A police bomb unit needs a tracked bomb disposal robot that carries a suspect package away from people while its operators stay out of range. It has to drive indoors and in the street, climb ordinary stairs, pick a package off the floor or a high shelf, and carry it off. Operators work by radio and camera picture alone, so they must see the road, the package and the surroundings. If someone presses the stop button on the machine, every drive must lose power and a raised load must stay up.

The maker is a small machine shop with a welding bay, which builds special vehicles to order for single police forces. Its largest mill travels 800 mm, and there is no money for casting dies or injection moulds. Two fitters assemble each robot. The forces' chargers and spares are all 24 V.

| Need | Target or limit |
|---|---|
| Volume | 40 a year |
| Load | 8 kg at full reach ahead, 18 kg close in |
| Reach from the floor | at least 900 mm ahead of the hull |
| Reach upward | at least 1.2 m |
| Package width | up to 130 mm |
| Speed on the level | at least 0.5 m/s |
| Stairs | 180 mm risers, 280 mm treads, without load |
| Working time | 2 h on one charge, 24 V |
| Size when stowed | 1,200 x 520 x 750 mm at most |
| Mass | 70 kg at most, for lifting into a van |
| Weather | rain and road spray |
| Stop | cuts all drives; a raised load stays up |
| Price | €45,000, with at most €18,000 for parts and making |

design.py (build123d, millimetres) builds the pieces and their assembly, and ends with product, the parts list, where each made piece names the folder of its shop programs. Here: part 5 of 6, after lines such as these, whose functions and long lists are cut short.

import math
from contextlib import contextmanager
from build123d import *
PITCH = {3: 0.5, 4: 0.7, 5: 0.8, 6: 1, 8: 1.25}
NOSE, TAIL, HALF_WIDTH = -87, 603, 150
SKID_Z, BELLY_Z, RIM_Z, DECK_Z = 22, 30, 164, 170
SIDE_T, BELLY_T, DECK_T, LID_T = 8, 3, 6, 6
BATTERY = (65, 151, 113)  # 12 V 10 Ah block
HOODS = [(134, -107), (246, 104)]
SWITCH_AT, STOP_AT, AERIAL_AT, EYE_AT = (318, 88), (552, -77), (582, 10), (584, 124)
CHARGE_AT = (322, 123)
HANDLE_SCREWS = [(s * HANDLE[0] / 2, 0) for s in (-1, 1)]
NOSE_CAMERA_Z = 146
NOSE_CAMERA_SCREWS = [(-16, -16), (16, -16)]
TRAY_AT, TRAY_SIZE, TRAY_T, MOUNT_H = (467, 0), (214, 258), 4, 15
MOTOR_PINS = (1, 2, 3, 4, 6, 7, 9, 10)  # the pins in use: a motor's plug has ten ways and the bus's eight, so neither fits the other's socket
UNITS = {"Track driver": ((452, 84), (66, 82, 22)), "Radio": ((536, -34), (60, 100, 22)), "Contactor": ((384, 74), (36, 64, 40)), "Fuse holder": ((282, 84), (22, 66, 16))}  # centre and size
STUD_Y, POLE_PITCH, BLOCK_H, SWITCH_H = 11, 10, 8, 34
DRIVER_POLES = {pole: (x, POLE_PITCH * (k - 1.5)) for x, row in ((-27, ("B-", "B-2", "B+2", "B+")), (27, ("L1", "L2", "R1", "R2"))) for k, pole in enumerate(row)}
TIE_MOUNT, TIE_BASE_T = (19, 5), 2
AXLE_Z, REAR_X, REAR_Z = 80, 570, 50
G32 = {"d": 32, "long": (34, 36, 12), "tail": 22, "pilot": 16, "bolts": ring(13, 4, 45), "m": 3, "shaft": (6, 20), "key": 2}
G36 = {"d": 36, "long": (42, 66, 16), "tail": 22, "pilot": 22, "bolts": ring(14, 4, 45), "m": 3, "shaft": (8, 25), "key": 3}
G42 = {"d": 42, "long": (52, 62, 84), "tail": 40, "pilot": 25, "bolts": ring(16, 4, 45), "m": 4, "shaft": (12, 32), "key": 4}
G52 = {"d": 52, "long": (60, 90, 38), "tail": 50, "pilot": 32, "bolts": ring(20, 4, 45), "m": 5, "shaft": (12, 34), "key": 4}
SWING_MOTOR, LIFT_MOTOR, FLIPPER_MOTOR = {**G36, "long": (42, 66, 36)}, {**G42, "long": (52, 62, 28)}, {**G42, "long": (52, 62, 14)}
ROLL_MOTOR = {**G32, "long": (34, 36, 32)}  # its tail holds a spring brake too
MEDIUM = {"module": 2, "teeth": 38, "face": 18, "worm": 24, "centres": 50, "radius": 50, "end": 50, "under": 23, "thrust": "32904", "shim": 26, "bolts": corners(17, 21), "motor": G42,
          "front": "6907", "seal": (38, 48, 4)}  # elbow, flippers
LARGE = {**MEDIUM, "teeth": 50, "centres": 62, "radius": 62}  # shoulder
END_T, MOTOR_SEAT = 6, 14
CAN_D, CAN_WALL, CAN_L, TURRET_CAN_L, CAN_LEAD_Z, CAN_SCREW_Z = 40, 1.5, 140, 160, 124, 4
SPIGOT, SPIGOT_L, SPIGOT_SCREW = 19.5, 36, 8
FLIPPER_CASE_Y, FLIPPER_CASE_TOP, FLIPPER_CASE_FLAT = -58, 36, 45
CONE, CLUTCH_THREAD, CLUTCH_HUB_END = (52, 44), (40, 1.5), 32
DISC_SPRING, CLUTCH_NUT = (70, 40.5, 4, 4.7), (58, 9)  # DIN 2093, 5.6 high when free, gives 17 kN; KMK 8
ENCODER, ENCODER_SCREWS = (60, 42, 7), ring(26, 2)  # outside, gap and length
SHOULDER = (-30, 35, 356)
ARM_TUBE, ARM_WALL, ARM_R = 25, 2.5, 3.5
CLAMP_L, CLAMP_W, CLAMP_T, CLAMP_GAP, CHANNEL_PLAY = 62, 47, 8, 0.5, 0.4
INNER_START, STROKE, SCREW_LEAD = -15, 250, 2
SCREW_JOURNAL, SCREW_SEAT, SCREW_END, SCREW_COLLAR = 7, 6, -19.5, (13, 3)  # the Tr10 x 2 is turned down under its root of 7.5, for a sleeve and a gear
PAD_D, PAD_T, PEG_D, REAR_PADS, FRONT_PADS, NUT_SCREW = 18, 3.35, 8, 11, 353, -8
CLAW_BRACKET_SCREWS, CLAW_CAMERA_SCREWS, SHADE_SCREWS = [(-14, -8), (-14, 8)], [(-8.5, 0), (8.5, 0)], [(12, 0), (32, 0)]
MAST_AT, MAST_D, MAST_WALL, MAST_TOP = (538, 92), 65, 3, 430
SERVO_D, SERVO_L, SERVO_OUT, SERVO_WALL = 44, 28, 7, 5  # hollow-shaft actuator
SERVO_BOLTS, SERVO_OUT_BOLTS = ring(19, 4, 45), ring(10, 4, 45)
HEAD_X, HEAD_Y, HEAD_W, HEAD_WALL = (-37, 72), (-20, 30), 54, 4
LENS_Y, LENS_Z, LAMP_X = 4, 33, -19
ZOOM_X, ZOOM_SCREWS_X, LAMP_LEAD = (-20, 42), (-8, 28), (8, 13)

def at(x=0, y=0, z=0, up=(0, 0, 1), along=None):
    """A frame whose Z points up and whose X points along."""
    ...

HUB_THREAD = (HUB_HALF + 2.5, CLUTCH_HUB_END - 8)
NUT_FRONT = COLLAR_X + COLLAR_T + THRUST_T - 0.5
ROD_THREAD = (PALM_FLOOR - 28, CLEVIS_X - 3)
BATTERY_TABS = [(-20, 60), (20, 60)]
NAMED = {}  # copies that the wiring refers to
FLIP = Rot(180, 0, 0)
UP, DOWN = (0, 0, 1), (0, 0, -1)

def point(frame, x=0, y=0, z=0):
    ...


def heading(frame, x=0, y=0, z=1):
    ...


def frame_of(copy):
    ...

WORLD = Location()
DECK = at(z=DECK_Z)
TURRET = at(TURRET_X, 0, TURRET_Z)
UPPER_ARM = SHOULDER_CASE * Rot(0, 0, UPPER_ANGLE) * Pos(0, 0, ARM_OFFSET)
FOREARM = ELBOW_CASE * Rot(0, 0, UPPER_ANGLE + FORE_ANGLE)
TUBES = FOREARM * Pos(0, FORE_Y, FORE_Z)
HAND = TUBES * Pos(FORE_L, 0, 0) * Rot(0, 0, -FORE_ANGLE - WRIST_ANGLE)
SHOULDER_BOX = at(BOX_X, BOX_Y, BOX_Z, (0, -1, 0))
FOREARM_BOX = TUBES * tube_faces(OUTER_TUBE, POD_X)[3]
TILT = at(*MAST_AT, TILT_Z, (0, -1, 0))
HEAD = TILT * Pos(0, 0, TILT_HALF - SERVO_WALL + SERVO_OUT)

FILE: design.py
# ================================================================ wiring
# BAT    24 V (29.4 on charge), 20 A, and 40 A for seconds: two 12 V blocks in series, through the slow 20 A fuse and the main switch. All wire behind this fuse is AWG12.
#        The charging socket lies between fuse and main switch, so the robot can be charged off or on. The clamps on VM and +24V stand off 30 V, and hold a surge under 49.
# STOP   +24V through the stop button. It feeds the contactor's coil, the joints' relay and both track brakes: the button cuts all drives and lets all brakes fall in.
# DRIVE  BAT behind the contactor. It feeds the track driver (2 x 9 A, and 2 x 19 A for seconds), whose twisted leads run apart from all signals.
# VM     BAT behind a 15 A blade fuse in a holder, and the relay: the bus (2 x AWG20 a pole), with CAN, to five joint boards. Each runs two motors and their brakes, and reads their encoders:
#        front board: turret, flippers; shoulder board: shoulder, elbow; forearm board: telescope, wrist; hand board: grip, roll; mast board: pan, tilt.
#        Each board measures its motors' currents and holds each to its own peak; the bridges cut at 5.5 A. The controller keeps the arm's branch under 10 A, and the bus under 11 (73% of its fuse).
#        All joint encoders are absolute, and keep count without power. The flippers' encoder reads their shaft, behind the clutch.
# AUX    VM behind a 0.75 A resettable fuse on each joint board: the joints' brakes, and the claw camera, whose video comes back on a twisted pair.
# +24V   BAT behind a 3 A blade fuse in a holder: the stop circuit, the fan and the converters.
# +12V   3 A converter, which takes 60 V: radio, drive camera, zoom camera and head lamp. These stay live when the drives are cut.
# +3V3   a 0.6 A converter on each board, which takes 9 to 72 V: controller, CAN, encoders and the tilt sensor.
THICK, STOUT, THIN, LIGHT, FINE = "AWG12 silicone", "AWG16 silicone", "AWG20 PTFE flex", "AWG22 PTFE flex", "AWG26 PTFE flex"
# Looms that bend or twist have no jacketed cable: they are loose fine-stranded wires and twisted pairs (1.8 across), in a braid where they lie open.
# With their pairs, the bus is 4.4 thick and passes bores of 5; the looms of mast (4.6), upper arm and forearm (6) pass bores of 7.
TWISTED = FINE + " twisted pair"
SCREENED, SCREENED_D = "4x0.14 screened robot cable", 4.4
AHEAD, ACROSS = (1, 0, 0), (0, 1, 0)
THREADED = {"fitted_in_place": True}
IN_ORDER = range(1, 11)


def socket(board_name, ref, **more):
    return {"board": NAMED[f"{board_name} board"], "ref": ref, "keyed": "coloured housing", **more}


def end(copy, frame, by="lead", **more):
    """The wires leave along the frame's Z, side by side along its X."""
    return {"on": copy, "by": by, "at": point(frame), "out": heading(frame), "row": heading(frame, *AHEAD), **more}


def motor_lead(name, motor, toward, z=None, **how):
    """Wires come out of the side of a motor's tail, or are plugged in there."""
    frame = frame_of(NAMED[f"{name} motor"])
    middle = Vector(point(frame, z=-z if z else motor["long"][2] / 2 - sum(motor["long"])))
    row = tuple(Vector(*toward).cross(Vector(*how["exit"]))) if "exit" in how else heading(frame)
    return end(NAMED[f"{name} motor"], at(*(middle + Vector(*toward) * motor["tail"] / 2), toward, row), **(how or {"pitch": 0.6}))


def canned_lead(name):
    return motor_lead(name, G36, heading(frame_of(NAMED[f"{name} can bush"])), CAN_LEAD_Z + END_T - MOTOR_SEAT)


def stud(unit, side, out, lift=0):
    (x, y), (_, _, high) = UNITS[unit]
    return end(f"{unit}-1", at(x, y + side * STUD_Y, frame_of(f"{unit}-1").position.Z + high + lift, out, UP), "ring M5")


def terminal(*poles):
    """Poles of the track driver's screw terminals."""
    x, y = (sum(DRIVER_POLES[p][k] for p in poles) / len(poles) for k in (0, 1))
    return end("Track driver-1", frame_of("Track driver-1") * at(x, y, UNITS["Track driver"][1][2] + BLOCK_H, along=ACROSS), "ferrule", pitch=POLE_PITCH)


def battery_tab(number, pole):
    return end(f"Battery-{number}", frame_of(f"Battery-{number}") * at(*BATTERY_TABS[pole], BATTERY[2] + 4, ACROSS), "spade 6.3")


def switch_pole(side):
    return end("Main switch body-1", at(SWITCH_AT[0] + side * 9, SWITCH_AT[1], DECK_Z - DECK_T - SWITCH_H, DOWN), "ferrule")


def charging_pole(side):
    return end("Charging socket-1", DECK * at(CHARGE_AT[0] + side * 4.5, CHARGE_AT[1], -18, DOWN, ACROSS), "spade 6.3")


def inline(by, body, frame, mates, **more):
    """One half of a pair of plugs; its cable leaves along the frame's Z."""
    return {"by": by, "body": body, "at": point(frame), "out": heading(frame), "row": heading(frame, *AHEAD), "mates": mates, "keyed": "coloured housing", **more}


def grommet(name):
    return {"by": NAMED[name], "at": point(frame_of(NAMED[name]), z=-1), "along": heading(frame_of(NAMED[name]))}


def mounted(name, bundle):
    frame = frame_of(NAMED[name])
    return {"tie": NAMED[name], "at": point(frame, z=TIE_MOUNT[1] + bundle / 2), "along": heading(frame, *AHEAD)}


def tie(copy, frame, where, along=AHEAD):
    return {"tie": copy, **fork(frame, where, along)}


def fork(frame, where, along=AHEAD):
    return {"at": point(frame, *where), "along": heading(frame, *along)}


def way(frame, *points):
    return [point(frame, *p) for p in points]


def straight(a, b, cores, a_pins=IN_ORDER, b_pins=IN_ORDER):
    """Wires, and one screened cable, from pin to pin. A core is its net, its size or kind, its colour and its current; None leaves a pin empty."""
    pins = [(str(p), str(q), *core) for p, q, core in zip(a_pins, b_pins, cores) if core]
    wires = [[net, f"{a}.{p}", f"{b}.{q}", f"{size} {colour}", amps] for p, q, net, size, colour, amps in pins if size != SCREENED]
    inside = [[net, p, q, colour, amps] for p, q, net, size, colour, amps in pins if size == SCREENED]
    return wires + [{"kind": SCREENED, "d": SCREENED_D, "from": a, "to": b, "cores": inside}] * bool(inside)


def pair(net, colours=("white", "grey")):
    return [(net + sign, TWISTED, colour, 0.01) for sign, colour in zip("PN", colours)]


def bus(amps, video=True):
    return 2 * [("VM", THIN, "red", amps / 2)] + 2 * [("GND", THIN, "black", amps / 2)] + [("CANH", TWISTED, "yellow", 0.02), ("CANL", TWISTED, "green", 0.02)] + pair("VID") * video


def encoder(channel):
    """Clock and data of an absolute encoder, each twisted with one of its supply wires."""
    return [("+3V3", TWISTED, "orange", 0.02), (f"CLK{channel}", TWISTED, "yellow", 0.001), (f"DATA{channel}", TWISTED, "green", 0.001), ("GND", TWISTED, "black", 0.02)]


def motor_power(channel, amps, brake, size=THIN):
    coil = [("AUX", FINE, "red", 0.25), (f"BRAKE{channel}", FINE, "violet", 0.25)] if brake else [None, None]
    return [(f"M{channel}1", size, "brown", amps), *coil, (f"M{channel}2", size, "blue", amps)]


def motor_cores(channel, amps, brake=False, size=THIN):
    return encoder(channel) + motor_power(channel, amps, brake, size)


def track_power(side):
    return [(f"T{side}1", STOUT, "brown", 9), (f"T{side}2", STOUT, "blue", 9)]


def track_signals(side):
    counter = [("+3V3", SCREENED, "orange", 0.02), ("GND", SCREENED, "black", 0.02), (f"E{side}1", SCREENED, "yellow", 0.001), (f"E{side}2", SCREENED, "green", 0.001)]
    return straight("track", "motor", [("STOP", FINE, "red", 0.25), ("BRAKE", FINE, "violet", 0.25), *counter])


def camera(net):
    return [("+12V", FINE, "red", 0.25), ("GND", FINE, "black", 0.25)] + pair(net)


def loom(name, after, ends, holds, runs, links):
    wires, cables = ([link for link in links if isinstance(link, kind)] for kind in (list, dict))
    return {"name": name, "after": after, "ends": ends, "holds": holds, "runs": runs, "wires": wires, "cables": cables}


def jumper(name, after, a, b, via, cores, *pins, **holds):
    return loom(name, after, {"a": a, "b": b}, holds, [["a", *via, "b"]], straight("a", "b", cores, *pins))


def braided(*via):
    return {"via": list(via), "cover": "braid"}


def twisted(*via):
    return {"via": list(via), "cover": "twisted"}

def supply_wiring():
    hull_open, cells = "Deck gasket-1", "Battery-2"
    heavy = lambda net, colour="red": [(net, THICK, colour, 20)]
    return [
        jumper("Battery plus", hull_open, battery_tab(1, 0), stud("Fuse holder", -1, (-1, 0, 0)), [172, [212, 58, 128], [236, 73, 66]], heavy("CELLS")),
        jumper("Battery link", cells, battery_tab(1, 1), battery_tab(2, 0), [92, [246, 44, 152], [262, 62, 152], [278, 44, 152]], heavy("MID", "blue")),
        loom("Battery minus", hull_open, {"cell": battery_tab(2, 1), "driver": terminal("B-"), "charger": charging_pole(1), "joint": {"by": "splice", **fork(WORLD, (378, 58, 128))}}, {},
             [["cell", 85, [328, 48, 142], [349, 56, 132], "joint"], ["charger", 125, [332, 108, 108], [345, 72, 120], "joint"], ["joint", 77, [410, 60, 122], "driver"]],
             straight("cell", "joint", heavy("GND", "black")) + straight("joint", "driver", heavy("GND", "black")) + straight("charger", "joint", [("GND", THICK, "black", 3)])),
        jumper("Charging lead", hull_open, stud("Fuse holder", 1, ACROSS, 1), charging_pole(-1), [138, [292, 128, 70], [314, 126, 100]], [("FUSED", THICK, "red", 3)]),
        jumper("Switch feed", hull_open, stud("Fuse holder", 1, AHEAD), switch_pole(-1), [125, [318, 104, 66], [296, 118, 92]], heavy("FUSED")),
        jumper("Switched supply", hull_open, switch_pole(1), stud("Contactor", -1, (-1, 0, 0)), [110, [322, 80, 90], [336, 66, 76]], heavy("BAT")),
        jumper("Drive supply", hull_open, stud("Contactor", 1, ACROSS), terminal("B+"), [88, [390, 116, 98], [414, 112, 114]], heavy("DRIVE")),
        loom("Board supply", hull_open, {"board": socket("control", "J1"), "bat": stud("Contactor", -1, (0, -1, 0), 1), "minus": terminal("B-2")},
             {"y": fork(WORLD, (386, 10, 112), ACROSS)},
             [["board", 68, [380, -20, 112], "y"], ["y", 47, "bat"], ["y", 100, [412, 46, 118], "minus"]],
             [["BAT", "board.2", "bat.1", f"{THICK} red", 12.7], ["GND", "board.1", "minus.1", f"{THICK} black", 12.7]]),
    ]


def hull_wiring():
    hull_open = "Deck gasket-1"
    radio = frame_of("Radio-1") * Pos(0, 0, UNITS["Radio"][1][2])
    arm_plugs, turret_plugs = at(160, 16, 124, (0.8, 0.6, 0), (-0.6, 0.8, 0)), at(168, 88, 134, ACROSS)  # both are reached through the battery bay
    return [
        loom("Track power", hull_open,
             {"driver": terminal("L1", "L2", "R1", "R2"), "left": motor_lead("left track", G52, (0.6, 0, 0.8), 154, pitch=3.2), "right": motor_lead("right track", G52, (0.6, 0, 0.8), 154, pitch=3.2)},
             {"t1": mounted("power rear", 7.5), "t2": mounted("power front", 7.5), "y": fork(WORLD, (181, -92, 98), ACROSS)},
             [twisted("driver", 350, [474, 60, 132], [440, -50, 128], [372, -108, 90], "t1", 82, "t2", 65, "y"), twisted("y", 165, [182, 20, 100], "left"), twisted("y", 100, [150, -60, 100], "right")],
             straight("driver", "left", track_power("L")) + straight("driver", "right", track_power("R"), IN_ORDER[2:])),
        loom("Right loom", hull_open,
             {"arm": socket("control", "J2"), "front": socket("control", "J3"), "track": socket("control", "J7"),
              "plug": inline("Nano-Fit 2x4", "hull", arm_plugs, "Arm bus.plug"), "node": socket("front", "J2"), "motor": motor_lead("left track", G52, AHEAD)},
             {"y": fork(WORLD, (352, 34, 88), (-0.8, 0.4, -0.4)), "t1": mounted("pan rear", 7.6), "t2": mounted("pan front", 7.6)},
             [["arm", 105, [412, 16, 98], "y"], ["front", 84, [392, 14, 94], "y"], ["track", 69, [373, 5, 91], "y"], ["y", 56, "t1", 65, "t2"],
              ["t2", 120, [208, 48, 96], "plug"], ["t2", 95, [208, 68, 80], "node"], ["t2", 85, "motor"]],
             straight("arm", "plug", bus(10)) + straight("front", "node", bus(7.3, False)) + track_signals("L")),
        loom("Left loom", hull_open,
             {"track": socket("control", "J8"), "video": socket("control", "J12"), "motor": motor_lead("right track", G52, UP, 183),
              "camera": end("Drive camera-1", at(NOSE - 9, 0, NOSE_CAMERA_Z, AHEAD), "JST GH 4", **THREADED)},
             {"y": fork(WORLD, (362, -112, 120)), "t1": mounted("side rear", 6), "t2": mounted("side front", 6), "t3": mounted("over chain", 2.7), "t4": mounted("flipper case", 2.7)},
             [["track", 100, [400, -85, 104], "y"], ["video", 100, [384, -80, 104], "y"], ["y", 75, "t1", 125, "t2"],
              ["t2", 125, [108, -104, 122], "motor"], ["t2", 76, "t3", 118, "t4", 175, [-58, -82, 144], [-62, -20, 146], "camera"]],
             track_signals("R") + straight("video", "camera", camera("NOSE"))),
        # The turret's turn twists the whole length inside its spindle.
        loom("Arm bus", "@shoulder box", {"plug": inline("Nano-Fit 2x4", "hull", arm_plugs * FLIP, "Right loom.plug"), "node": socket("shoulder", "J1", **THREADED)},
             {"t": mounted("keel", 4.6), "g1": grommet("turret bush"), "g2": grommet("shoulder inlet")},
             [["plug", 105, "t", 205, [4, 0, 143], *way(TURRET, (0, 0, -36), (0, 0, 40)), "g1"], braided("g1", 80, [-13, -22, 295], "g2"), ["g2", 105, *way(SHOULDER_BOX, (5, 24, 32), (5, 60, 39)), "node"]],
             straight("plug", "node", bus(10))),
        loom("Flipper motor", hull_open,
             {"node": socket("front", "J4"), "motor": motor_lead("flippers", FLIPPER_MOTOR, ACROSS),
              "encoder": end("Flipper encoder stator-1", frame_of("Flipper encoder stator-1") * at(0, ENCODER[0] / 2, ENCODER[2] / 2, ACROSS), pitch=0.6)},
             {"y": fork(WORLD, (184, 0, 116), ACROSS), "t": tie("Flipper motor-1", WORLD, (130, FLIPPER_CASE_Y + 22.2, AXLE_Z + MEDIUM["centres"]))},
             [["node", 130, [212, 74, 92], [188, 36, 108], "y"], ["y", 43, "motor"], ["y", 75, "t", 155, [70, -25, 136], [18, -22, 134], "encoder"]],
             straight("node", "encoder", encoder("B")) + straight("node", "motor", motor_power("B", 4.6, True), MOTOR_PINS[4:])),
        jumper("Turret feed", hull_open, socket("front", "J3"), inline("Nano-Fit 2x5", "hull", turret_plugs, "Turret motor.a"), [55, "t", 90, [196, 130, 132]],
               motor_cores("A", 2.2, True), MOTOR_PINS, MOTOR_PINS, t=mounted("side right", 4.2)),
        jumper("Turret motor", "@turret", inline("Nano-Fit 2x5", "hull", turret_plugs * FLIP, "Turret feed.b", **THREADED), canned_lead("turret"), [60, "g", 28],
               motor_cores("A", 2.2, True), MOTOR_PINS, g=grommet("deck bush")),
        jumper("Mast bus", hull_open, socket("control", "J4"), socket("mast", "J2"), [105, [480, 16, 94], [510, 44, 94]], bus(0.6, False)),
        jumper("Driver link", hull_open, socket("control", "J6"), end("Track driver-1", frame_of("Track driver-1") * at(0, -25, UNITS["Track driver"][1][2]), "JST XH 3"), [75, [450, 32, 90]],
               [("TRACKTX", FINE, "yellow", 0.001), ("TRACKRX", FINE, "green", 0.001), ("GND", FINE, "black", 0.001)]),
        jumper("Coil", hull_open, socket("control", "J9"), end("Contactor-1", frame_of("Contactor-1") * at(10, -22, 22, (0, -1, 0))), [55, [390, 20, 78]], [("STOP", FINE, "red", 0.13), ("COIL", FINE, "violet", 0.13)]),
        jumper("Radio", hull_open, socket("control", "J5"), end("Radio-1", radio * at(-25, 0, along=ACROSS), "JST XH 10"), [55, [499, -37, 92]],
               [("+12V", FINE, "red", 0.7), ("GND", FINE, "black", 0.7), ("RADIOTX", FINE, "yellow", 0.001), ("RADIORX", FINE, "green", 0.001)] + pair("VID") + pair("NOSE", ("brown", "blue")) + pair("ZOOM", ("orange", "violet"))),
        {"name": "Aerial", "after": hull_open, "ends": {"a": end("Radio-1", radio * at(0, -34), "SMA"), "b": end("Aerial base-1", DECK * at(*AERIAL_AT, -16, DOWN), "SMA")},
         "runs": [["a", 180, [534, -48, 124], [550, -4, 98], [578, 10, 104], "b"]], "cables": [{"kind": "coax RG178", "d": 1.8, "from": "a", "to": "b", "amps": 0.1}]},
        jumper("Stop button", hull_open, socket("control", "J10"), end("Stop button-1", DECK * at(*STOP_AT, -36, DOWN), "spade 2.8", pitch=7), [95, [486, -84, 84], "t", 122, [566, -106, 78]],
               [("+24V", LIGHT, "red", 0.65), ("STOP", LIGHT, "red", 0.65)], t=mounted("tray", 2.8)),
        jumper("Fan", hull_open, socket("control", "J11"), end("Fan-1", DECK * at(HOODS[0][0] + 20, HOODS[0][1] - 13, -DECK_T - 6, AHEAD), "JST PH 2"), [195, [410, -100, 112], [349, -118, 130], "t", 155, [215, -132, 128], [186, -122, 140]],
               [("+24V", FINE, "red", 0.1), ("FAN", FINE, "violet", 0.1)], t=mounted("side top", 1.9)),
    ]


def arm_wiring():
    motor_z = SHOULDER[2] - LARGE["centres"]
    camera_back = frame_of("Claw camera-1") * at(up=(-1, 0, 0))
    hand_board, clamped = NAMED["hand board"], {"after": "Forearm saddle-1"}
    on_arm = lambda x, bundle: tie("Upper arm-1", UPPER_ARM, (x, 0, (ARM_TUBE + bundle) / 2))
    on_clamp = lambda copy, x, bundle: tie(copy, UPPER_ARM, (x, 0, (CLAMP_W + bundle) / 2))
    elbow_plugs = UPPER_ARM * at(236, 0, ARM_TUBE / 2 + 7, AHEAD)
    return [
        loom("Shoulder motor", "@shoulder box", {"node": socket("shoulder", "J3", **THREADED), "motor": motor_lead("shoulder", G42, (0, -1, 0), 140, by="push-pull 8", exit=[-1, 0, 0])},
             {"g": grommet("shoulder outlet"), "t": tie("Shoulder motor-1", WORLD, (96, SHOULDER[1] - 23, motor_z))},
             [["node", 60, *way(SHOULDER_BOX, (14, 36, 38), (18, 23, 30)), "g"], braided("g", 145, [52, -62, 300], [64, -10, 296], "t", 80, "motor")],
             straight("node", "motor", motor_cores("A", 4.6, True), MOTOR_PINS)),
        # This loom crosses the shoulder in a free bow past its axis, between hub and box, and is tied along the outside of the arm. Its pairs lie loose, to bend tightly.
        loom("Upper arm", "@elbow",
             {"bus": socket("shoulder", "J2", **THREADED), "drive": socket("shoulder", "J4", **THREADED), "plug": inline("push-pull 8", "upper arm", elbow_plugs * FLIP, "Elbow bus.plug"),
              "motor": motor_lead("elbow", LIFT_MOTOR, (0, -1, 0), by="push-pull 8", exit=heading(UPPER_ARM, -0.6, 0.8, 0))},
             {"g": grommet("shoulder loop"), "t1": on_clamp("Shoulder hub-1", 72, 7), "t2": on_arm(145, 7)},
             [["bus", 105, *way(SHOULDER_BOX, (-5, 60, 39), (-6, 24, 32)), "g"], ["drive", 75, *way(SHOULDER_BOX, (-14, 36, 39), (-10, 18, 26)), "g"],
              braided("g", 150, [-29, -46, 318], [-14, -45, 358], "t1", 76, "t2"), braided("t2", 60, "plug"), braided("t2", 100, "motor")],
             straight("bus", "plug", bus(5)) + straight("drive", "motor", motor_cores("B", 4.6, True), MOTOR_PINS)),
        # The elbow twists 77 of this loom inside its shaft. Both grommets are filled with the elbow half open: 1040 degrees a metre each way, where its wires bear 2500.
        loom("Elbow bus", NAMED["root bush"], {"plug": inline("push-pull 8", "upper arm", elbow_plugs, "Upper arm.plug"), "node": socket("forearm", "J1", **THREADED, **clamped)},
             {"t": on_clamp("Elbow case-1", 322, 5.2), "g1": grommet("elbow bush"), "g2": grommet("root bush"), "g3": {**grommet("forearm inlet"), **clamped}},
             [braided("plug", 55, "t", 122, *way(UPPER_ARM, (358, 0, 40), (400, 0, 53)), "g1"), ["g1", 110, *way(FOREARM, (0, -2, 30), (0, 9, 45)), "g2"],
              braided("g2", 80, *way(FOREARM, (12, 52, 56)), "g3"), ["g3", 60, *way(FOREARM_BOX, (-30, 10, 35)), "node"]],
             straight("plug", "node", bus(5))),
        loom("Telescope motor", "@telescope drive", {"node": socket("forearm", "J3", **THREADED), "motor": canned_lead("telescope")}, {"g1": grommet("telescope outlet"), "g2": grommet("telescope can bush")},
             [["node", 90, *way(FOREARM_BOX, (0, 5, 35), (-36, -4, 30)), "g1"], braided("g1", 65, *way(FOREARM, (80, 37, 122), (96, 31, 125)), "g2"), ["g2", 8, "motor"]],
             straight("node", "motor", motor_cores("A", 1.7), MOTOR_PINS)),
        # The telescope's stroke is taken up by a rolling loop under the guard on the far side of the tubes.
        loom("Forearm", hand_board, {"bus": socket("forearm", "J2", **THREADED), "drive": socket("forearm", "J4", **THREADED), "node": socket("hand", "J2", **THREADED), "motor": canned_lead("wrist")},
             {"g1": grommet("wrist outlet"), "t1": mounted("tube top", 7), "t2": mounted("tube side", 7), "t3": tie(NAMED["wrist can"], TUBES, (240, -55, 19.6)), "y": fork(TUBES, (266, -55, 19.6)),
              "g2": grommet("wrist can bush"), "t4": tie(NAMED["wrist can"], TUBES, (345, -50, 21.5)), "g3": grommet("wrist bush")},
             [["bus", 95, *way(FOREARM_BOX, (-2, -5, 35), (34, -3, 30)), "g1"], ["drive", 60, *way(FOREARM_BOX, (22, -9, 35), (38, -10, 29)), "g1"],
              braided("g1", 172, *way(TUBES, (178, 44, 50), (225, 35, 24)), "t1", 110, *way(TUBES, (345, 28, -3), (366, 22, 14)), "t2", 280, *way(TUBES, (205, 10, 31), (172, -22, 32), (205, -55, 23)), "t3", 27, "y"),
              braided("y", 84, *way(TUBES, (286, -52, 34), (266, -44, 46)), "g2"), ["g2", 8, "motor"], braided("y", 81, "t4", 122, *way(TUBES, (385, -38, 42), (417, -9, 53)), "g3"),
              ["g3", 200, *way(HAND, (0, 0, -36), (-8, -8, -64), (-28, 6, -94), (-31, 10, -118), (-25, 7, -129)), "node"]],
             straight("bus", "node", bus(3.1)) + straight("drive", "motor", motor_cores("B", 2.2, True), MOTOR_PINS)),
        jumper("Grip motor", hand_board, socket("hand", "J3"), motor_lead("grip", G32, heading(HAND, *DOWN)), [120, *way(HAND, (4, 20, -129), (-24, 16, -127), (-32, 16, -98), (-48, 16, -88))], motor_cores("A", 1.7), MOTOR_PINS),
        jumper("Roll motor", hand_board, socket("hand", "J4"), motor_lead("roll", ROLL_MOTOR, heading(HAND, *DOWN), 76), [100, *way(HAND, (-24, 27, -129), (-32, 26, -118), (-31, 28, -96), (-50, 44, -88))], motor_cores("B", 1.1, True), MOTOR_PINS),
        loom("Claw camera", "Claw camera-1", {"node": socket("hand", "J5", **THREADED), "camera": end("Claw camera-1", camera_back, pitch=0.6)}, {"g": grommet("claw camera bush")},
             [["node", 130, *way(HAND, (8, 15, -122), (-22, 19, -118), (-26, 22, -96), (-24, 40, -88)), "g"], braided("g", 75, *way(HAND, (-14, 95, -76)), "camera")],
             straight("node", "camera", [("AUX", FINE, "red", 0.1), ("GND", FINE, "black", 0.1)] + pair("VID"))),
    ]


def mast_wiring():
    mast = at(*MAST_AT)
    back = lambda name, x: end(NAMED[f"{name} motor"], frame_of(NAMED[f"{name} motor"]) * at(x, 0, -SERVO_L, DOWN, ACROSS), pitch=0.6)
    return [
        loom("Pan motor", "@pan unit", {"node": socket("mast", "J3", **THREADED), "motor": back("pan", 15)}, {"t": mounted("pan", 3.3)},
             [["node", 70, "t"], braided("t", 370, *way(mast, (10, 34, 132), (5, 3, 166), (12, 0, 220)), "motor")], straight("node", "motor", motor_cores("A", 0.3, size=FINE), MOTOR_PINS)),
        # The pan's turn twists the whole length inside the mast.
        loom("Mast", "Head lamp-1",
             {"drive": socket("mast", "J4", **THREADED), "video": socket("control", "J13", **THREADED), "tilt": {**back("tilt", 15), "by": "JST GH 8", **THREADED},
              "zoom": end("Zoom camera-1", HEAD * at(ZOOM_X[1], 0, LENS_Z, AHEAD), "JST GH 5", **THREADED), "lamp": end("Head lamp-1", frame_of("Head lamp-1") * at(*LAMP_LEAD, 0, DOWN), pitch=1.2)},
             {"t1": mounted("mast", 5), "g": grommet("neck bush"), "t2": {**mounted("head", 3.5), "after": NAMED["head"]}},
             [["drive", 105, "t1"], ["video", 185, [496, 30, 100], [512, 110, 84], "t1"], braided("t1", 474, *way(mast, (-3, 2, 166), (0, 0, 220), (0, 0, 470)), "g"),
              ["g", 70, *way(TILT, (2, -27, -8), (7, -19, -18), (13, -6, -21)), "tilt"], ["g", 135, *way(TILT, (-2, -27, -8), (-2, -18, -17), (0, -4, -18), (0, 0, 0), (0, 0, 28), (8, 0, 39)), "t2"],
              ["t2", 60, *way(HEAD, (58, 0, 20)), "zoom"], ["t2", 95, *way(HEAD, (46, 10, 10), (30, 20, 10), (0, 20, 12)), "lamp"]],
             straight("drive", "tilt", motor_cores("B", 0.3, size=FINE), MOTOR_PINS) + straight("video", "zoom", camera("ZOOM") + [("ZOOMTX", FINE, "yellow", 0.001)])
             + straight("video", "lamp", [("+12V", FINE, "red", 0.25), ("LAMP", FINE, "violet", 0.25)], IN_ORDER[5:])),
    ]


# ================================================================ the parts list
def thread(male, d, start, length, axis=2, pitch=1):
    end = [v + length * (k == axis) for k, v in enumerate(start)]
    return {"male": male, "d": d, "pitch": PITCH.get(d, pitch), "from": list(start), "to": end}


def tapped(d, points, z, length):
    return [thread(False, d, (*p, z), length) for p in points]


BLUE, DARK, PALE = "#1c4db8 paint", "#232327 paint", "#e2e4e8 paint"
BLACK, GREY = "#232327 anodised aluminium", "#66666c anodised aluminium"
RUBBER, SCREW = "#333335 rubber", "#38383b stainless steel"
# 42CrMo4 is bought quenched and tempered, and the bronze is hard-drawn CuSn8. Screws are A2-70 (A4-100 in the slewing bearing), and go in with a thread locker that seals.
# Machined faces without a gasket get flange sealant, and each grommet is filled round its wires; neither is drawn
PIECES = {
    "Belly": {"folder": "belly", "material": "aluminium 5052-H32", "finish": BLUE},
    "Hull side": {"folder": "hull_side", "material": "aluminium 5052-H32", "finish": BLUE},
    "Right hull side": {"folder": "right_hull_side", "material": "aluminium 5052-H32", "finish": BLUE},
    "Bulkhead": {"folder": "bulkhead", "material": "aluminium 5052-H32", "finish": BLUE},
    "Battery pan": {"folder": "battery_pan", "material": "aluminium 5052-H32", "finish": BLUE},
    "Pan liner": {"folder": "pan_liner", "material": "foam", "finish": RUBBER},
    "Deck": {"folder": "deck", "material": "aluminium 6061-T6", "finish": BLUE},
    "Deck gasket": {"folder": "deck_gasket", "material": "foam", "finish": RUBBER},
    "Battery lid": {"folder": "battery_lid", "material": "aluminium 6061-T6", "finish": BLUE},
    "Lid gasket": {"folder": "lid_gasket", "material": "foam", "finish": RUBBER},
    "Battery pad": {"folder": "battery_pad", "material": "foam", "finish": RUBBER},
    "Chain hatch": {"folder": "chain_hatch", "material": "aluminium 6061-T6", "finish": BLUE},
    "Vent hood": {"folder": "vent_hood", "material": "PA12", "finish": BLUE},
    "Vent stack": {"folder": "vent_stack", "material": "aluminium 6061-T6", "finish": BLACK},
    "Vent filter": {"folder": "vent_filter", "material": "foam", "finish": RUBBER},
    "Nut strip": {"folder": "nut_strip", "material": "mild steel S235", "finish": "zinc steel"},
    "Electronics tray": {"folder": "electronics_tray", "material": "aluminium 5052-H32", "finish": "aluminium"},
    "Control board": {"folder": "control_board", "material": "FR4", "finish": "green plastic"},
    "Joint board": {"folder": "joint_board", "material": "FR4", "finish": "green plastic"},
    "Axle housing": {"folder": "axle_housing", "material": "aluminium 6061-T6", "finish": BLACK},
    "Front axle": {"folder": "front_axle", "material": "aluminium 7075-T6", "finish": BLACK},
    "Drive wheel": {"folder": "drive_wheel", "material": "aluminium 6061-T6", "finish": BLACK},
    "Flipper wheel": {"folder": "flipper_wheel", "material": "aluminium 6061-T6", "finish": BLACK},
    "Belt guide": {"folder": "belt_guide", "material": "aluminium 6061-T6", "finish": BLACK},
    "Main track": {"folder": "main_track", "material": "rubber NR", "finish": RUBBER},
    "Flipper track": {"folder": "flipper_track", "material": "rubber NR", "finish": RUBBER},
    "Rear wheel": {"folder": "rear_wheel", "material": "acetal (POM)", "finish": "#2a2a2d plastic"},
    "Road roller": {"folder": "road_roller", "material": "acetal (POM)", "finish": "#b4b4ae plastic"},
    "Tip roller": {"folder": "tip_roller", "material": "acetal (POM)", "finish": "#2a2a2d plastic"},
    "Road bracket": {"folder": "road_bracket", "material": "aluminium 7075-T6", "finish": BLUE},
    "Road axle": {"folder": "road_axle", "material": "alloy steel 42CrMo4", "finish": "nickel"},
    "Idler axle": {"folder": "idler_axle", "material": "alloy steel 42CrMo4", "finish": "nickel"},
    "Tension slider": {"folder": "tension_slider", "material": "aluminium 7075-T6", "finish": BLACK},
    "Jack block": {"folder": "jack_block", "material": "aluminium 6061-T6", "finish": BLACK},
    "Motor bracket": {"folder": "motor_bracket", "material": "aluminium 6061-T6", "finish": "aluminium"},
    "Motor clamp": {"folder": "motor_clamp", "material": "aluminium 6061-T6", "finish": "aluminium"},
    "Motor stop": {"folder": "motor_stop", "material": "aluminium 6061-T6", "finish": "aluminium"},
    "Flipper shaft": {"folder": "flipper_shaft", "material": "alloy steel 42CrMo4", "finish": "nickel"},
    "Flipper plate": {"folder": "flipper_plate", "material": "aluminium 7075-T6", "finish": GREY},
    "Flipper frame": {"folder": "flipper_frame", "material": "aluminium 7075-T6", "finish": BLACK},
    "Slide rail": {"folder": "slide_rail", "material": "acetal (POM)", "finish": "#2a2a2d plastic"},
    "Tip slide": {"folder": "tip_slide", "material": "aluminium 7075-T6", "finish": BLACK},
    "Tip block": {"folder": "tip_block", "material": "aluminium 7075-T6", "finish": BLACK},
    "Base case": {"folder": "base_case", "material": "aluminium 6061-T6", "finish": BLACK},
    "Arm case": {"folder": "arm_case", "material": "aluminium 7075-T6", "finish": BLACK},
    "Elbow case": {"folder": "elbow_case", "material": "aluminium 7075-T6", "finish": BLACK},
    "Shoulder case": {"folder": "shoulder_case", "material": "aluminium 6061-T6", "finish": BLACK},
    "Flipper case": {"folder": "flipper_case", "material": "aluminium 6061-T6", "finish": "aluminium"},
    "Arm cover": {"folder": "arm_cover", "material": "aluminium 6061-T6", "finish": BLACK},
    "Elbow cover": {"folder": "elbow_cover", "material": "aluminium 6061-T6", "finish": BLACK},
    "Shoulder cover": {"folder": "shoulder_cover", "material": "aluminium 6061-T6", "finish": BLACK},
    "Turret base": {"folder": "turret_base", "material": "aluminium 6061-T6", "finish": BLACK},
    "Torque plate": {"folder": "torque_plate", "material": "aluminium 6061-T6", "finish": "aluminium"},
    "Keel": {"folder": "keel", "material": "aluminium 6061-T6", "finish": "aluminium"},
    "Clutch hub": {"folder": "clutch_hub", "material": "alloy steel 42CrMo4", "finish": "steel", "threads": [thread(True, CLUTCH_THREAD[0], (0, 0, HUB_THREAD[0]), HUB_THREAD[1] - HUB_THREAD[0], pitch=CLUTCH_THREAD[1])]},
    "Turret spindle": {"folder": "turret_spindle", "material": "alloy steel 42CrMo4", "finish": "blackened steel"},
    "Joint shaft": {"folder": "joint_shaft", "material": "alloy steel 42CrMo4", "finish": "blackened steel"},
    "Shoulder shaft": {"folder": "shoulder_shaft", "material": "alloy steel 42CrMo4", "finish": "blackened steel"},
    "Worm cap": {"folder": "worm_cap", "material": "aluminium 6061-T6", "finish": BLACK},
    "Large worm cap": {"folder": "large_worm_cap", "material": "aluminium 6061-T6", "finish": BLACK},
    "Motor flange": {"folder": "motor_flange", "material": "aluminium 6061-T6", "finish": BLACK},
    "Shoulder motor flange": {"folder": "shoulder_motor_flange", "material": "aluminium 6061-T6", "finish": BLACK},
    "Motor can": {"folder": "motor_can", "material": "aluminium 6061-T6", "finish": BLACK},
    "Turret can": {"folder": "turret_can", "material": "aluminium 6061-T6", "finish": BLACK},
    "Can plug": {"folder": "can_plug", "material": "aluminium 6061-T6", "finish": BLACK},
    "Pedestal": {"folder": "pedestal", "material": "aluminium 6061-T6", "finish": BLACK},
    "Shoulder box": {"folder": "shoulder_box", "material": "aluminium 6061-T6", "finish": BLACK},
    "Shoulder box lid": {"folder": "shoulder_box_lid", "material": "aluminium 5052-H32", "finish": PALE},
    "Shoulder hub": {"folder": "shoulder_hub", "material": "aluminium 7075-T6", "finish": BLACK},
    "Arm clamp": {"folder": "arm_clamp", "material": "aluminium 7075-T6", "finish": BLACK},
    "Upper arm": {"folder": "upper_arm", "material": "structural steel S355", "finish": DARK},
    "Forearm root": {"folder": "forearm_root", "material": "aluminium 6061-T6", "finish": BLACK},
    "Forearm saddle": {"folder": "forearm_saddle", "material": "aluminium 6061-T6", "finish": BLACK},
    "Outer tube": {"folder": "outer_tube", "material": "aluminium 6061-T6", "finish": BLACK},
    "Loop guard": {"folder": "loop_guard", "material": "aluminium 5052-H32", "finish": BLACK},
    "Inner tube": {"folder": "inner_tube", "material": "aluminium 6061-T6", "finish": GREY},
    "Slide pad": {"folder": "slide_pad", "material": "acetal (POM)", "finish": "white plastic"},
    "Telescope case": {"folder": "telescope_case", "material": "aluminium 6061-T6", "finish": BLACK},
    "Telescope cover": {"folder": "telescope_cover", "material": "aluminium 5052-H32", "finish": BLACK},
    "Telescope gear": {"folder": "telescope_gear", "material": "steel C45", "finish": "steel"},
    "Lead screw gear": {"folder": "lead_screw_gear", "material": "steel C45", "finish": "steel"},
    "Screw sleeve": {"folder": "screw_sleeve", "material": "steel C45", "finish": "steel"},
    "Forearm box": {"folder": "forearm_box", "material": "aluminium 6061-T6", "finish": BLACK},
    "Forearm box lid": {"folder": "forearm_box_lid", "material": "aluminium 5052-H32", "finish": BLACK},
    "Tool mount": {"folder": "tool_mount", "material": "aluminium 6061-T6", "finish": BLACK},
    "Hand body": {"folder": "hand_body", "material": "aluminium 6061-T6", "finish": BLACK},
    "Hand lid": {"folder": "hand_lid", "material": "aluminium 6061-T6", "finish": BLACK},
    "Hand cap": {"folder": "hand_cap", "material": "aluminium 6061-T6", "finish": BLACK},
    "Hand nose": {"folder": "hand_nose", "material": "aluminium 6061-T6", "finish": BLACK},
    "Hand motor plate": {"folder": "hand_motor_plate", "material": "aluminium 6061-T6", "finish": "aluminium"},
    "Roll gear": {"folder": "roll_gear", "material": "case-hardening steel 16MnCr5", "finish": "steel"},
    "Roll pinion": {"folder": "roll_pinion", "material": "case-hardening steel 16MnCr5", "finish": "steel"},
    "Claw spindle": {"folder": "claw_spindle", "material": "aluminium 7075-T6", "finish": BLACK},
    "Grip nut": {"folder": "grip_nut", "material": "phosphor bronze", "finish": "bronze", "threads": [thread(False, 8, (0, 0, NUT_FRONT), -28)]},
    "Grip rod": {"folder": "grip_rod", "material": "alloy steel 42CrMo4", "finish": "nickel", "threads": [thread(True, 8, (0, 0, ROD_THREAD[0]), ROD_THREAD[1] - ROD_THREAD[0])]},
    "Palm": {"folder": "palm", "material": "aluminium 7075-T6", "finish": BLACK},
    "Jaw": {"folder": "jaw", "material": "aluminium 7075-T6", "finish": BLACK},
    "Jaw liner": {"folder": "jaw_liner", "material": "tool steel O1", "finish": "steel"},
    "Jaw pad": {"folder": "jaw_pad", "material": "rubber NBR", "finish": RUBBER},
    "Flank pad": {"folder": "flank_pad", "material": "rubber NBR", "finish": RUBBER},
    "Claw camera bracket": {"folder": "claw_camera_bracket", "material": "aluminium 5052-H32", "finish": "aluminium"},
    "Sunshade": {"folder": "sunshade", "material": "aluminium 6061-T6", "finish": BLACK},
    "Mast foot": {"folder": "mast_foot", "material": "aluminium 6061-T6", "finish": BLACK},
    "Mast tube": {"folder": "mast_tube", "material": "aluminium 6061-T6", "finish": BLACK},
    "Pan housing": {"folder": "pan_housing", "material": "aluminium 6061-T6", "finish": BLACK},
    "Mast neck": {"folder": "mast_neck", "material": "aluminium 6061-T6", "finish": BLACK},
    "Tilt housing": {"folder": "tilt_housing", "material": "aluminium 6061-T6", "finish": BLACK},
    "Tilt cover": {"folder": "tilt_cover", "material": "aluminium 5052-H32", "finish": BLACK},
    "Camera housing": {"folder": "camera_housing", "material": "aluminium 6061-T6", "finish": BLACK},
    "Camera lid": {"folder": "camera_lid", "material": "aluminium 5052-H32", "finish": BLACK},
    "Hatch gasket": {"folder": "hatch_gasket", "material": "foam", "finish": RUBBER},
    "Shoulder box gasket": {"folder": "shoulder_box_gasket", "material": "foam", "finish": RUBBER},
    "Forearm box gasket": {"folder": "forearm_box_gasket", "material": "foam", "finish": RUBBER},
    "Hand cap gasket": {"folder": "hand_cap_gasket", "material": "foam", "finish": RUBBER},
    "Camera gasket": {"folder": "camera_gasket", "material": "foam", "finish": RUBBER},
    "Tube wiper": {"folder": "tube_wiper", "material": "rubber NBR", "finish": RUBBER},
    "Seal ledge": {"folder": "seal_ledge", "material": "aluminium 5052-H32", "finish": BLUE},
    "Floor pad": {"folder": "floor_pad", "material": "aluminium 5052-H32", "finish": BLUE},
    "Motor bed": {"folder": "motor_bed", "material": "aluminium 5052-H32", "finish": BLUE},
    "Service hatch": {"folder": "service_hatch", "material": "aluminium 6061-T6", "finish": BLUE},
    "Service gasket": {"folder": "service_gasket", "material": "foam", "finish": RUBBER},
    "Mast gasket": {"folder": "mast_gasket", "material": "foam", "finish": RUBBER},
    "Track gearbox": {"bought": "planetary gear motor 52 mm, 24 V 180 W, 26:1, 125 rpm, 11 N m, spring brake, encoder", "material": "steel", "finish": "steel", "grams": 800, "threads": tapped(G52["m"], G52["bolts"], 0, -8)},
    "Track motor": {"bought": "planetary gear motor 52 mm, 24 V 180 W, 26:1, 125 rpm, 11 N m, spring brake, encoder", "material": "steel", "finish": DARK, "grams": 900},
    "Track motor shaft": {"bought": "planetary gear motor 52 mm, 24 V 180 W, 26:1, 125 rpm, 11 N m, spring brake, encoder", "material": "steel C45", "finish": "steel", "grams": 45},
    "Track motor tail": {"bought": "planetary gear motor 52 mm, 24 V 180 W, 26:1, 125 rpm, 11 N m, spring brake, encoder", "material": "aluminium", "finish": DARK, "grams": 260},
    "Shoulder gearbox": {"bought": "planetary gear motor 42 mm, 24 V 90 W, 150:1, 40 rpm, 15 N m, hardened gears, spring brake, multi-turn absolute encoder, IP65", "material": "steel", "finish": DARK, "grams": 380, "threads": tapped(G42["m"], G42["bolts"], 0, -8)},
    "Shoulder motor": {"bought": "planetary gear motor 42 mm, 24 V 90 W, 150:1, 40 rpm, 15 N m, hardened gears, spring brake, multi-turn absolute encoder, IP65", "material": "steel", "finish": DARK, "grams": 380},
    "Shoulder motor shaft": {"bought": "planetary gear motor 42 mm, 24 V 90 W, 150:1, 40 rpm, 15 N m, hardened gears, spring brake, multi-turn absolute encoder, IP65", "material": "steel C45", "finish": "steel", "grams": 35},
    "Shoulder motor tail": {"bought": "planetary gear motor 42 mm, 24 V 90 W, 150:1, 40 rpm, 15 N m, hardened gears, spring brake, multi-turn absolute encoder, IP65", "material": "aluminium", "finish": DARK, "grams": 190},
    "Lift gearbox": {"bought": "planetary gear motor 42 mm, 24 V 90 W, 120:1, 50 rpm, 12 N m, hardened gears, spring brake, multi-turn absolute encoder, IP65", "material": "steel", "finish": DARK, "grams": 380, "threads": tapped(G42["m"], G42["bolts"], 0, -8)},
    "Lift motor": {"bought": "planetary gear motor 42 mm, 24 V 90 W, 120:1, 50 rpm, 12 N m, hardened gears, spring brake, multi-turn absolute encoder, IP65", "material": "steel", "finish": DARK, "grams": 380},
    "Lift motor shaft": {"bought": "planetary gear motor 42 mm, 24 V 90 W, 120:1, 50 rpm, 12 N m, hardened gears, spring brake, multi-turn absolute encoder, IP65", "material": "steel C45", "finish": "steel", "grams": 35},
    "Lift motor tail": {"bought": "planetary gear motor 42 mm, 24 V 90 W, 120:1, 50 rpm, 12 N m, hardened gears, spring brake, multi-turn absolute encoder, IP65", "material": "aluminium", "finish": DARK, "grams": 110},
    "Flipper gearbox": {"bought": "planetary gear motor 42 mm, 24 V 90 W, 150:1, 40 rpm, 15 N m, hardened gears, spring brake", "material": "steel", "finish": DARK, "grams": 380, "threads": tapped(G42["m"], G42["bolts"], 0, -8)},
    "Flipper motor": {"bought": "planetary gear motor 42 mm, 24 V 90 W, 150:1, 40 rpm, 15 N m, hardened gears, spring brake", "material": "steel", "finish": DARK, "grams": 380},
    "Flipper motor shaft": {"bought": "planetary gear motor 42 mm, 24 V 90 W, 150:1, 40 rpm, 15 N m, hardened gears, spring brake", "material": "steel C45", "finish": "steel", "grams": 35},
    "Flipper motor tail": {"bought": "planetary gear motor 42 mm, 24 V 90 W, 150:1, 40 rpm, 15 N m, hardened gears, spring brake", "material": "aluminium", "finish": DARK, "grams": 60},
    "Swing gearbox": {"bought": "planetary gear motor 36 mm, 24 V 40 W, 51:1, 110 rpm, 2.8 N m, hardened gears, spring brake, multi-turn absolute encoder", "material": "steel", "finish": "steel", "grams": 180, "threads": tapped(G36["m"], G36["bolts"], 0, -8)},
    "Swing motor": {"bought": "planetary gear motor 36 mm, 24 V 40 W, 51:1, 110 rpm, 2.8 N m, hardened gears, spring brake, multi-turn absolute encoder", "material": "steel", "finish": DARK, "grams": 280},
    "Swing motor shaft": {"bought": "planetary gear motor 36 mm, 24 V 40 W, 51:1, 110 rpm, 2.8 N m, hardened gears, spring brake, multi-turn absolute encoder", "material": "steel C45", "finish": "steel", "grams": 15},
    "Slide gearbox": {"bought": "planetary gear motor 36 mm, 24 V 30 W, 19:1, 330 rpm, 0.7 N m, hardened gears, multi-turn absolute encoder", "material": "steel", "finish": "steel", "grams": 160, "threads": tapped(G36["m"], G36["bolts"], 0, -8)},
    "Slide motor": {"bought": "planetary gear motor 36 mm, 24 V 30 W, 19:1, 330 rpm, 0.7 N m, hardened gears, multi-turn absolute encoder", "material": "steel", "finish": DARK, "grams": 240},
    "Slide motor shaft": {"bought": "planetary gear motor 36 mm, 24 V 30 W, 19:1, 330 rpm, 0.7 N m, hardened gears, multi-turn absolute encoder", "material": "steel C45", "finish": "steel", "grams": 15},
    "Roll gearbox": {"bought": "planetary gear motor 32 mm, 24 V 20 W, 264:1, 22 rpm, 4.5 N m, hardened gears, spring brake, multi-turn absolute encoder", "material": "steel", "finish": "steel", "grams": 150, "threads": tapped(G32["m"], G32["bolts"], 0, -8)},
    "Roll motor": {"bought": "planetary gear motor 32 mm, 24 V 20 W, 264:1, 22 rpm, 4.5 N m, hardened gears, spring brake, multi-turn absolute encoder", "material": "steel", "finish": DARK, "grams": 150},
    "Roll motor shaft": {"bought": "planetary gear motor 32 mm, 24 V 20 W, 264:1, 22 rpm, 4.5 N m, hardened gears, spring brake, multi-turn absolute encoder", "material": "steel C45", "finish": "steel", "grams": 7},
    "Grip gearbox": {"bought": "planetary gear motor 32 mm, 24 V 30 W, 79:1, 71 rpm, 3.1 N m, hardened gears, multi-turn absolute encoder", "material": "steel", "finish": "steel", "grams": 140, "threads": tapped(G32["m"], G32["bolts"], 0, -8)},
    "Grip motor": {"bought": "planetary gear motor 32 mm, 24 V 30 W, 79:1, 71 rpm, 3.1 N m, hardened gears, multi-turn absolute encoder", "material": "steel", "finish": DARK, "grams": 110},
    "Grip motor shaft": {"bought": "planetary gear motor 32 mm, 24 V 30 W, 79:1, 71 rpm, 3.1 N m, hardened gears, multi-turn absolute encoder", "material": "steel C45", "finish": "steel", "grams": 7},
    "Head actuator case": {"bought": "hollow-shaft rotary actuator 44 mm, 24 V 6 W, 400:1, 1.5 N m, self-locking, absolute encoder", "material": "aluminium", "finish": BLACK, "grams": 110, "threads": tapped(3, SERVO_BOLTS, 0, -8)},
    "Head actuator output": {"bought": "hollow-shaft rotary actuator 44 mm, 24 V 6 W, 400:1, 1.5 N m, self-locking, absolute encoder", "material": "steel", "finish": "steel", "grams": 50, "threads": tapped(3, SERVO_OUT_BOLTS, SERVO_OUT, -8)},
    "Small worm": {"bought": "ground worm shaft, module 1.5, single start, 18 pitch diameter, case-hardened 60 HRC, finished to order: 92 long", "material": "case-hardened steel 16MnCr5, 60 HRC", "finish": "ground steel", "grams": 158},
    "Turret worm": {"bought": "ground worm shaft, module 1.5, single start, 18 pitch diameter, case-hardened 60 HRC, finished to order: 104 long", "material": "case-hardened steel 16MnCr5, 60 HRC", "finish": "ground steel", "grams": 190},
    "Shoulder worm": {"bought": "ground worm shaft, module 2, single start, 24 pitch diameter, case-hardened 60 HRC, finished to order: 104 long", "material": "case-hardened steel 16MnCr5, 60 HRC", "finish": "ground steel", "grams": 278},
    "Small worm wheel": {"bought": "throated worm wheel, module 1.5, 44 teeth, CuAl10Fe5Ni5, finished to order: bore 25, two keyways", "material": "bronze", "finish": "bronze", "grams": 280},
    "Turret worm wheel": {"bought": "throated worm wheel, module 1.5, 44 teeth, CuAl10Fe5Ni5, finished to order: bore 30, keyway", "material": "bronze", "finish": "bronze", "grams": 280},
    "Elbow worm wheel": {"bought": "throated worm wheel, module 2, 38 teeth, CuAl10Fe5Ni5, finished to order: hexagon bore 30", "material": "bronze", "finish": "bronze", "grams": 500},
    "Shoulder worm wheel": {"bought": "throated worm wheel, module 2, 50 teeth, CuAl10Fe5Ni5, finished to order: hexagon bore 30", "material": "bronze", "finish": "bronze", "grams": 740},
    "Flipper worm wheel": {"bought": "throated worm wheel, module 2, 38 teeth, CuAl10Fe5Ni5, finished to order: taper bore", "material": "bronze", "finish": "bronze", "grams": 400},
    "Disc spring": {"bought": "disc spring DIN 2093, 70 x 40.5 x 4, 5.6 high", "material": "spring steel", "finish": "blackened steel", "grams": 80},
    "Clutch nut": {"bought": "locking shaft nut KMK 8, M40 x 1.5", "material": "steel", "finish": "steel", "grams": 85, "threads": [thread(False, CLUTCH_THREAD[0], (0, 0, 0), CLUTCH_NUT[1], pitch=CLUTCH_THREAD[1])]},
    "Torque bush": {"bought": "silent block, 8 x 25 x 20 / 22, with inner and outer sleeve", "material": "steel", "finish": "zinc steel", "grams": 42},
    "Flipper encoder stator": {"bought": "hollow-shaft absolute encoder 60 mm, bore 35, 3.3 V, SSI", "material": "aluminium", "finish": "aluminium", "grams": 22},
    "Flipper encoder rotor": {"bought": "hollow-shaft absolute encoder 60 mm, bore 35, 3.3 V, SSI", "material": "aluminium", "finish": "aluminium", "grams": 8},
    "Main cord": {"bought": "rubber-coated aramid cord 1 mm, 850 N, from the spool: 24 turns, 37 m", "material": "aramid fabric", "finish": "#333335 rubber", "grams": 70},
    "Flipper cord": {"bought": "rubber-coated aramid cord 1 mm, 850 N, from the spool: 14 turns, 16 m", "material": "aramid fabric", "finish": "#333335 rubber", "grams": 30},

    "Lead screw": {"bought": "trapezoidal lead screw Tr10 x 2 with square bronze nut, end machined", "material": "steel C45", "finish": "steel", "grams": 160, "threads": [thread(True, SCREW_SEAT, (0, 0, SCREW_END), 5)]},
    "Lead nut": {"bought": "trapezoidal lead screw Tr10 x 2 with square bronze nut, end machined", "material": "bronze", "finish": "bronze", "grams": 85, "threads": [thread(False, 4, (s * SPIGOT / 2, 0, NUT_SCREW - INNER_START), -s * 4.7, 0) for s in (-1, 1)]},
    "Axle sprocket": {"bought": "sprocket 06B-1, 21 teeth, finished to order: 14 long, bore 40 H7 with keyway 6", "material": "steel C45", "finish": "steel", "grams": 100},
    "Motor sprocket": {"bought": "sprocket 06B-1, 13 teeth, finished to order: 17 long, bore 12 with keyway 4", "material": "steel C45", "finish": "steel", "grams": 85, "threads": [thread(False, 4, (0, 14, 12.5), -8, 1)]},
    "Left chain": {"bought": "roller chain 06B-1, simplex, 48 pitches", "material": "steel", "finish": "steel", "grams": 187},
    "Right chain": {"bought": "roller chain 06B-1, simplex, 36 pitches", "material": "steel", "finish": "steel", "grams": 140},
    "Battery": {"bought": "sealed lead-acid battery 12 V 10 Ah", "material": "ABS", "finish": "dark grey plastic", "grams": 3250},
    "Battery strap": {"bought": "self-adhesive lifting strap, polyester webbing 20 x 1, 15 kg", "material": "polyester webbing", "finish": "black plastic", "grams": 4},
    "Track driver": {"bought": "dual brushed motor driver 24 V, 2 x 25 A, serial input", "material": "aluminium", "finish": "aluminium", "grams": 190},
    "Radio": {"bought": "radio modem with three-channel video encoder, 12 V 8 W", "material": "aluminium", "finish": "aluminium", "grams": 180},
    "Contactor": {"bought": "DC contactor 80 A, coil 24 V 3 W", "material": "PA6", "finish": "black plastic", "grams": 160},
    "Fuse holder": {"bought": "bolt-down fuse holder with slow fuse 20 A 58 V", "material": "PA6", "finish": "black plastic", "grams": 30},
    "Main switch knob": {"bought": "main switch 50 A 48 V, panel type, 22 mm", "material": "PA6", "finish": "white plastic", "grams": 20, "threads": [thread(True, 22, (0, 0, 0), -16)]},
    "Main switch body": {"bought": "main switch 50 A 48 V, panel type, 22 mm", "material": "PA6", "finish": "black plastic", "grams": 80, "threads": [thread(False, 22, (0, 0, -DECK_T), -12)]},
    "Stop button": {"bought": "emergency stop button 16 mm, 30 mm head, twist release, 1 NC, 24 V 3 A", "material": "PA6", "finish": "red plastic", "grams": 18, "threads": [thread(True, 16, (0, 0, 0), -14)]},
    "Charging socket": {"bought": "charging socket with cap, 2 poles, 25 A, IP67, panel type, 16 mm", "material": "PA6", "finish": "black plastic", "grams": 20, "threads": [thread(True, 16, (0, 0, 0), -18)]},
    "Aerial base": {"bought": "rod aerial with spring foot, panel type, 16 mm", "material": "brass", "finish": "chrome", "grams": 70, "threads": [thread(True, 16, (0, 0, 0), -16), thread(True, 6, (0, 0, 56), 8)]},
    "Aerial rod": {"bought": "rod aerial with spring foot, panel type, 16 mm", "material": "PA6", "finish": "black plastic", "grams": 55, "threads": [thread(False, 6, (0, 0, 56), 12)]},
    "Panel nut": {"bought": "panel nut M16 x 1", "material": "brass", "finish": "nickel", "grams": 4, "threads": [thread(False, 16, (0, 0, 0), 4)]},
    "Fan": {"bought": "fan 40 x 10, 24 V 2 W", "material": "PBT", "finish": "black plastic", "grams": 15},
    "Drive camera": {"bought": "sealed drive camera with LED lamp, 12 V 3 W", "material": "aluminium", "finish": BLACK, "grams": 140, "threads": tapped(4, NOSE_CAMERA_SCREWS, 0, 9)},
    "Claw camera": {"bought": "sealed camera with two LEDs, 24 V 2 W", "material": "aluminium", "finish": PALE, "grams": 45, "threads": [thread(False, 3, (0, y, 0), 8, 0) for y in (-8.5, 8.5)] + tapped(3, SHADE_SCREWS, 12, -6)},
    "Zoom camera": {"bought": "zoom block camera 10x, 12 V 3 W", "material": "aluminium", "finish": "dark grey plastic", "grams": 130, "threads": [thread(False, 3, (x, HEAD_Y[0] + HEAD_WALL, LENS_Z), 6, 1) for x in ZOOM_SCREWS_X]},
    "Camera window": {"bought": "glass disc 32 x 2", "material": "glass", "finish": "clear", "grams": 4},
    "Head lamp": {"bought": "sealed LED lamp 12 V 3 W", "material": "aluminium", "finish": BLACK, "grams": 55},
    "Rubber mount": {"bought": "rubber buffer 15 x 15, M4 both ends", "material": "rubber", "finish": "black rubber", "grams": 7, "threads": [thread(False, 4, (0, 0, 0), 6.5), thread(False, 4, (0, 0, MOUNT_H), -6.5)]},
    "Heat pad": {"bought": "self-adhesive soft thermal gap pad 14 x 20 x 3.5, 3 W/m K", "material": "silicone", "finish": "grey rubber", "grams": 2.5},
    "Tie mount": {"bought": "self-adhesive tie base 19 x 19", "material": "PA6", "finish": "black plastic", "grams": 1},
    "Tie saddle": {"bought": "tie saddle 12 x 19 for an M4 screw", "material": "PA6", "finish": "black plastic", "grams": 1},
    "O-ring": {"bought": "ORING 21x2"},
    "Eye bolt": {"bought": "eye bolt M6, 75 kg, stainless A2", "material": "stainless steel 304", "finish": "stainless steel", "grams": 47, "threads": [thread(True, 6, (0, 0, 0), -13)]},
    "Bow handle": {"bought": "bow handle 96 x 12, M6, 1000 N", "material": "aluminium", "finish": BLACK, "grams": 44, "threads": tapped(6, HANDLE_SCREWS, 0, 14)},
    "Clamp knob": {"bought": "knurled thumb screw M6 x 12", "material": "stainless steel 303", "finish": "stainless steel", "grams": 22, "threads": [thread(True, 6, (0, 0, 0), -12)]},
    "Jack screw": {"bought": "ISO4017 M8x40", "finish": "stainless steel"},
    "Jack screw M6x40": {"bought": "ISO4017 M6x40", "finish": "stainless steel"},
    "Jack screw M6x100": {"bought": "ISO4017 M6x100", "finish": "stainless steel"},
    "Nut M8": {"bought": "ISO4032 M8", "finish": "stainless steel"},
    "Set screw M4x8": {"bought": "ISO4026 M4x8"},
    "Set screw M5x8": {"bought": "ISO4026 M5x8"},
    "Nut M6": {"bought": "ISO4032 M6", "finish": "stainless steel"},
    "Thin nut M6": {"bought": "ISO4035 M6", "finish": "stainless steel"},
    "Joint seal": {"bought": "shaft seal 30 x 40 x 4, NBR", "material": "rubber NBR", "finish": "black rubber", "grams": 4},
    "Shoulder seal": {"bought": "shaft seal 38 x 48 x 4, NBR", "material": "rubber NBR", "finish": "black rubber", "grams": 5},
    "Axle seal": {"bought": "shaft seal 45 x 62 x 7, NBR", "material": "rubber NBR", "finish": "black rubber", "grams": 20},
    "Flipper bush": {"bought": "polymer sleeve bearing with collar, 25 E10 x 28 x 23", "material": "PA6", "finish": "dark grey plastic", "grams": 5},
    "Grip bush": {"bought": "wrapped plain bearing 15 x 17 x 10, steel with PTFE lining", "material": "steel", "finish": "steel", "grams": 4},
    "Roll bush": {"bought": "wrapped plain bearing 12 x 14 x 8, steel with PTFE lining", "material": "steel", "finish": "steel", "grams": 2},
    "Cable bush 5": {"bought": "ribbed push-in rubber grommet for a 10 mm hole, bore 5, 4 long", "material": "rubber EPDM", "finish": "black rubber", "grams": 0.6},
    "Long bush 5": {"bought": "ribbed push-in rubber grommet for a 10 mm hole, bore 5, 6 long", "material": "rubber EPDM", "finish": "black rubber", "grams": 0.6},
    "Long bush 7": {"bought": "ribbed push-in rubber grommet for a 10 mm hole, bore 7, 6 long", "material": "rubber EPDM", "finish": "black rubber", "grams": 0.6},
    "Deck bush": {"bought": "slit push-in rubber grommet for a 16 mm hole, bore 5, 6 long", "material": "rubber EPDM", "finish": "black rubber", "grams": 2},
    "Grease plug": {"bought": "ribbed hole plug 10 mm", "material": "rubber NBR", "finish": "black rubber", "grams": 0.8},
    "Drain plug": {"bought": "ribbed hole plug 10 mm, for outdoors", "material": "rubber EPDM", "finish": "black rubber", "grams": 0.8},
    "Shaft O-ring": {"bought": "ORING 25x1.8"},
    "Head O-ring": {"bought": "ORING 28x1.5"},
    "Neck O-ring": {"bought": "ORING 32x2"},
    "Washer M4": {"bought": "ISO7089 M4", "finish": "stainless steel"},
    "Washer M8": {"bought": "ISO7089 M8", "finish": "stainless steel"},
    "Large washer M5": {"bought": "large washer ISO7093 M5, 15 x 1", "material": "stainless steel 304", "finish": "stainless steel", "grams": 1.2},
    "Bonded seal M6": {"bought": "bonded seal washer M6, 6.4 x 19 x 2.5, with EPDM face", "material": "stainless steel 304", "finish": "stainless steel", "grams": 2.8},
    "Slot seal": {"bought": "flat sealing ring 5 x 15 x 0.5, aramid fibre bound with NBR", "material": "rubber NBR", "finish": "black rubber", "grams": 0.1},
    "Bonded seal M4": {"bought": "bonded seal M4, 4.5 x 7 x 1, nitrile", "material": "stainless steel 304", "finish": "stainless steel", "grams": 0.2},
    "Bonded seal M5": {"bought": "bonded seal M5, 5.7 x 10 x 1, nitrile", "material": "stainless steel 304", "finish": "stainless steel", "grams": 0.3},
    "Small bonded seal M6": {"bought": "bonded seal M6, 6.7 x 11 x 1, nitrile", "material": "stainless steel 304", "finish": "stainless steel", "grams": 0.4},
    "Lid shim": {"bought": "shim ring 4 x 8 x 1, DIN 988", "material": "stainless steel 304", "finish": "stainless steel", "grams": 0.3},
    "Worm shim 7903": {"bought": "shim ring 22 x 30, DIN 988, 0.1 to 1 as measured", "material": "steel", "finish": "steel", "grams": 1.3},
    "Worm shim 32904": {"bought": "shim ring 26 x 37, DIN 988, 0.1 to 1 as measured", "material": "steel", "finish": "steel", "grams": 2},
    "Wheel shim": {"bought": "shim ring 25 x 35 x 1, DIN 988", "material": "steel", "finish": "steel", "grams": 3.7},
    "Shaft washer": {"bought": "large washer 6.4 x 30 x 1.5", "material": "stainless steel 304", "finish": "stainless steel", "grams": 8},
    "Board spacer": {"bought": "spacer sleeve 6 x 3.2 x 3, nylon", "material": "PA6", "finish": "white plastic", "grams": 0.1},
    "Key 8x7x18": {"bought": "parallel key DIN 6885 A 8 x 7 x 18", "material": "steel C45", "finish": "steel", "grams": 7},
    "Key 8x7x20": {"bought": "parallel key DIN 6885 B 8 x 7 x 20", "material": "steel C45", "finish": "steel", "grams": 8.2},
    "Key 8x7x50": {"bought": "parallel key DIN 6885 A 8 x 7 x 50", "material": "steel C45", "finish": "steel", "grams": 21},
    "Key 6x6x14": {"bought": "parallel key DIN 6885 A 6 x 6 x 14", "material": "steel C45", "finish": "steel", "grams": 3.7},
    "Key 4x4x10": {"bought": "parallel key DIN 6885 A 4 x 4 x 10", "material": "steel C45", "finish": "steel", "grams": 1.2},
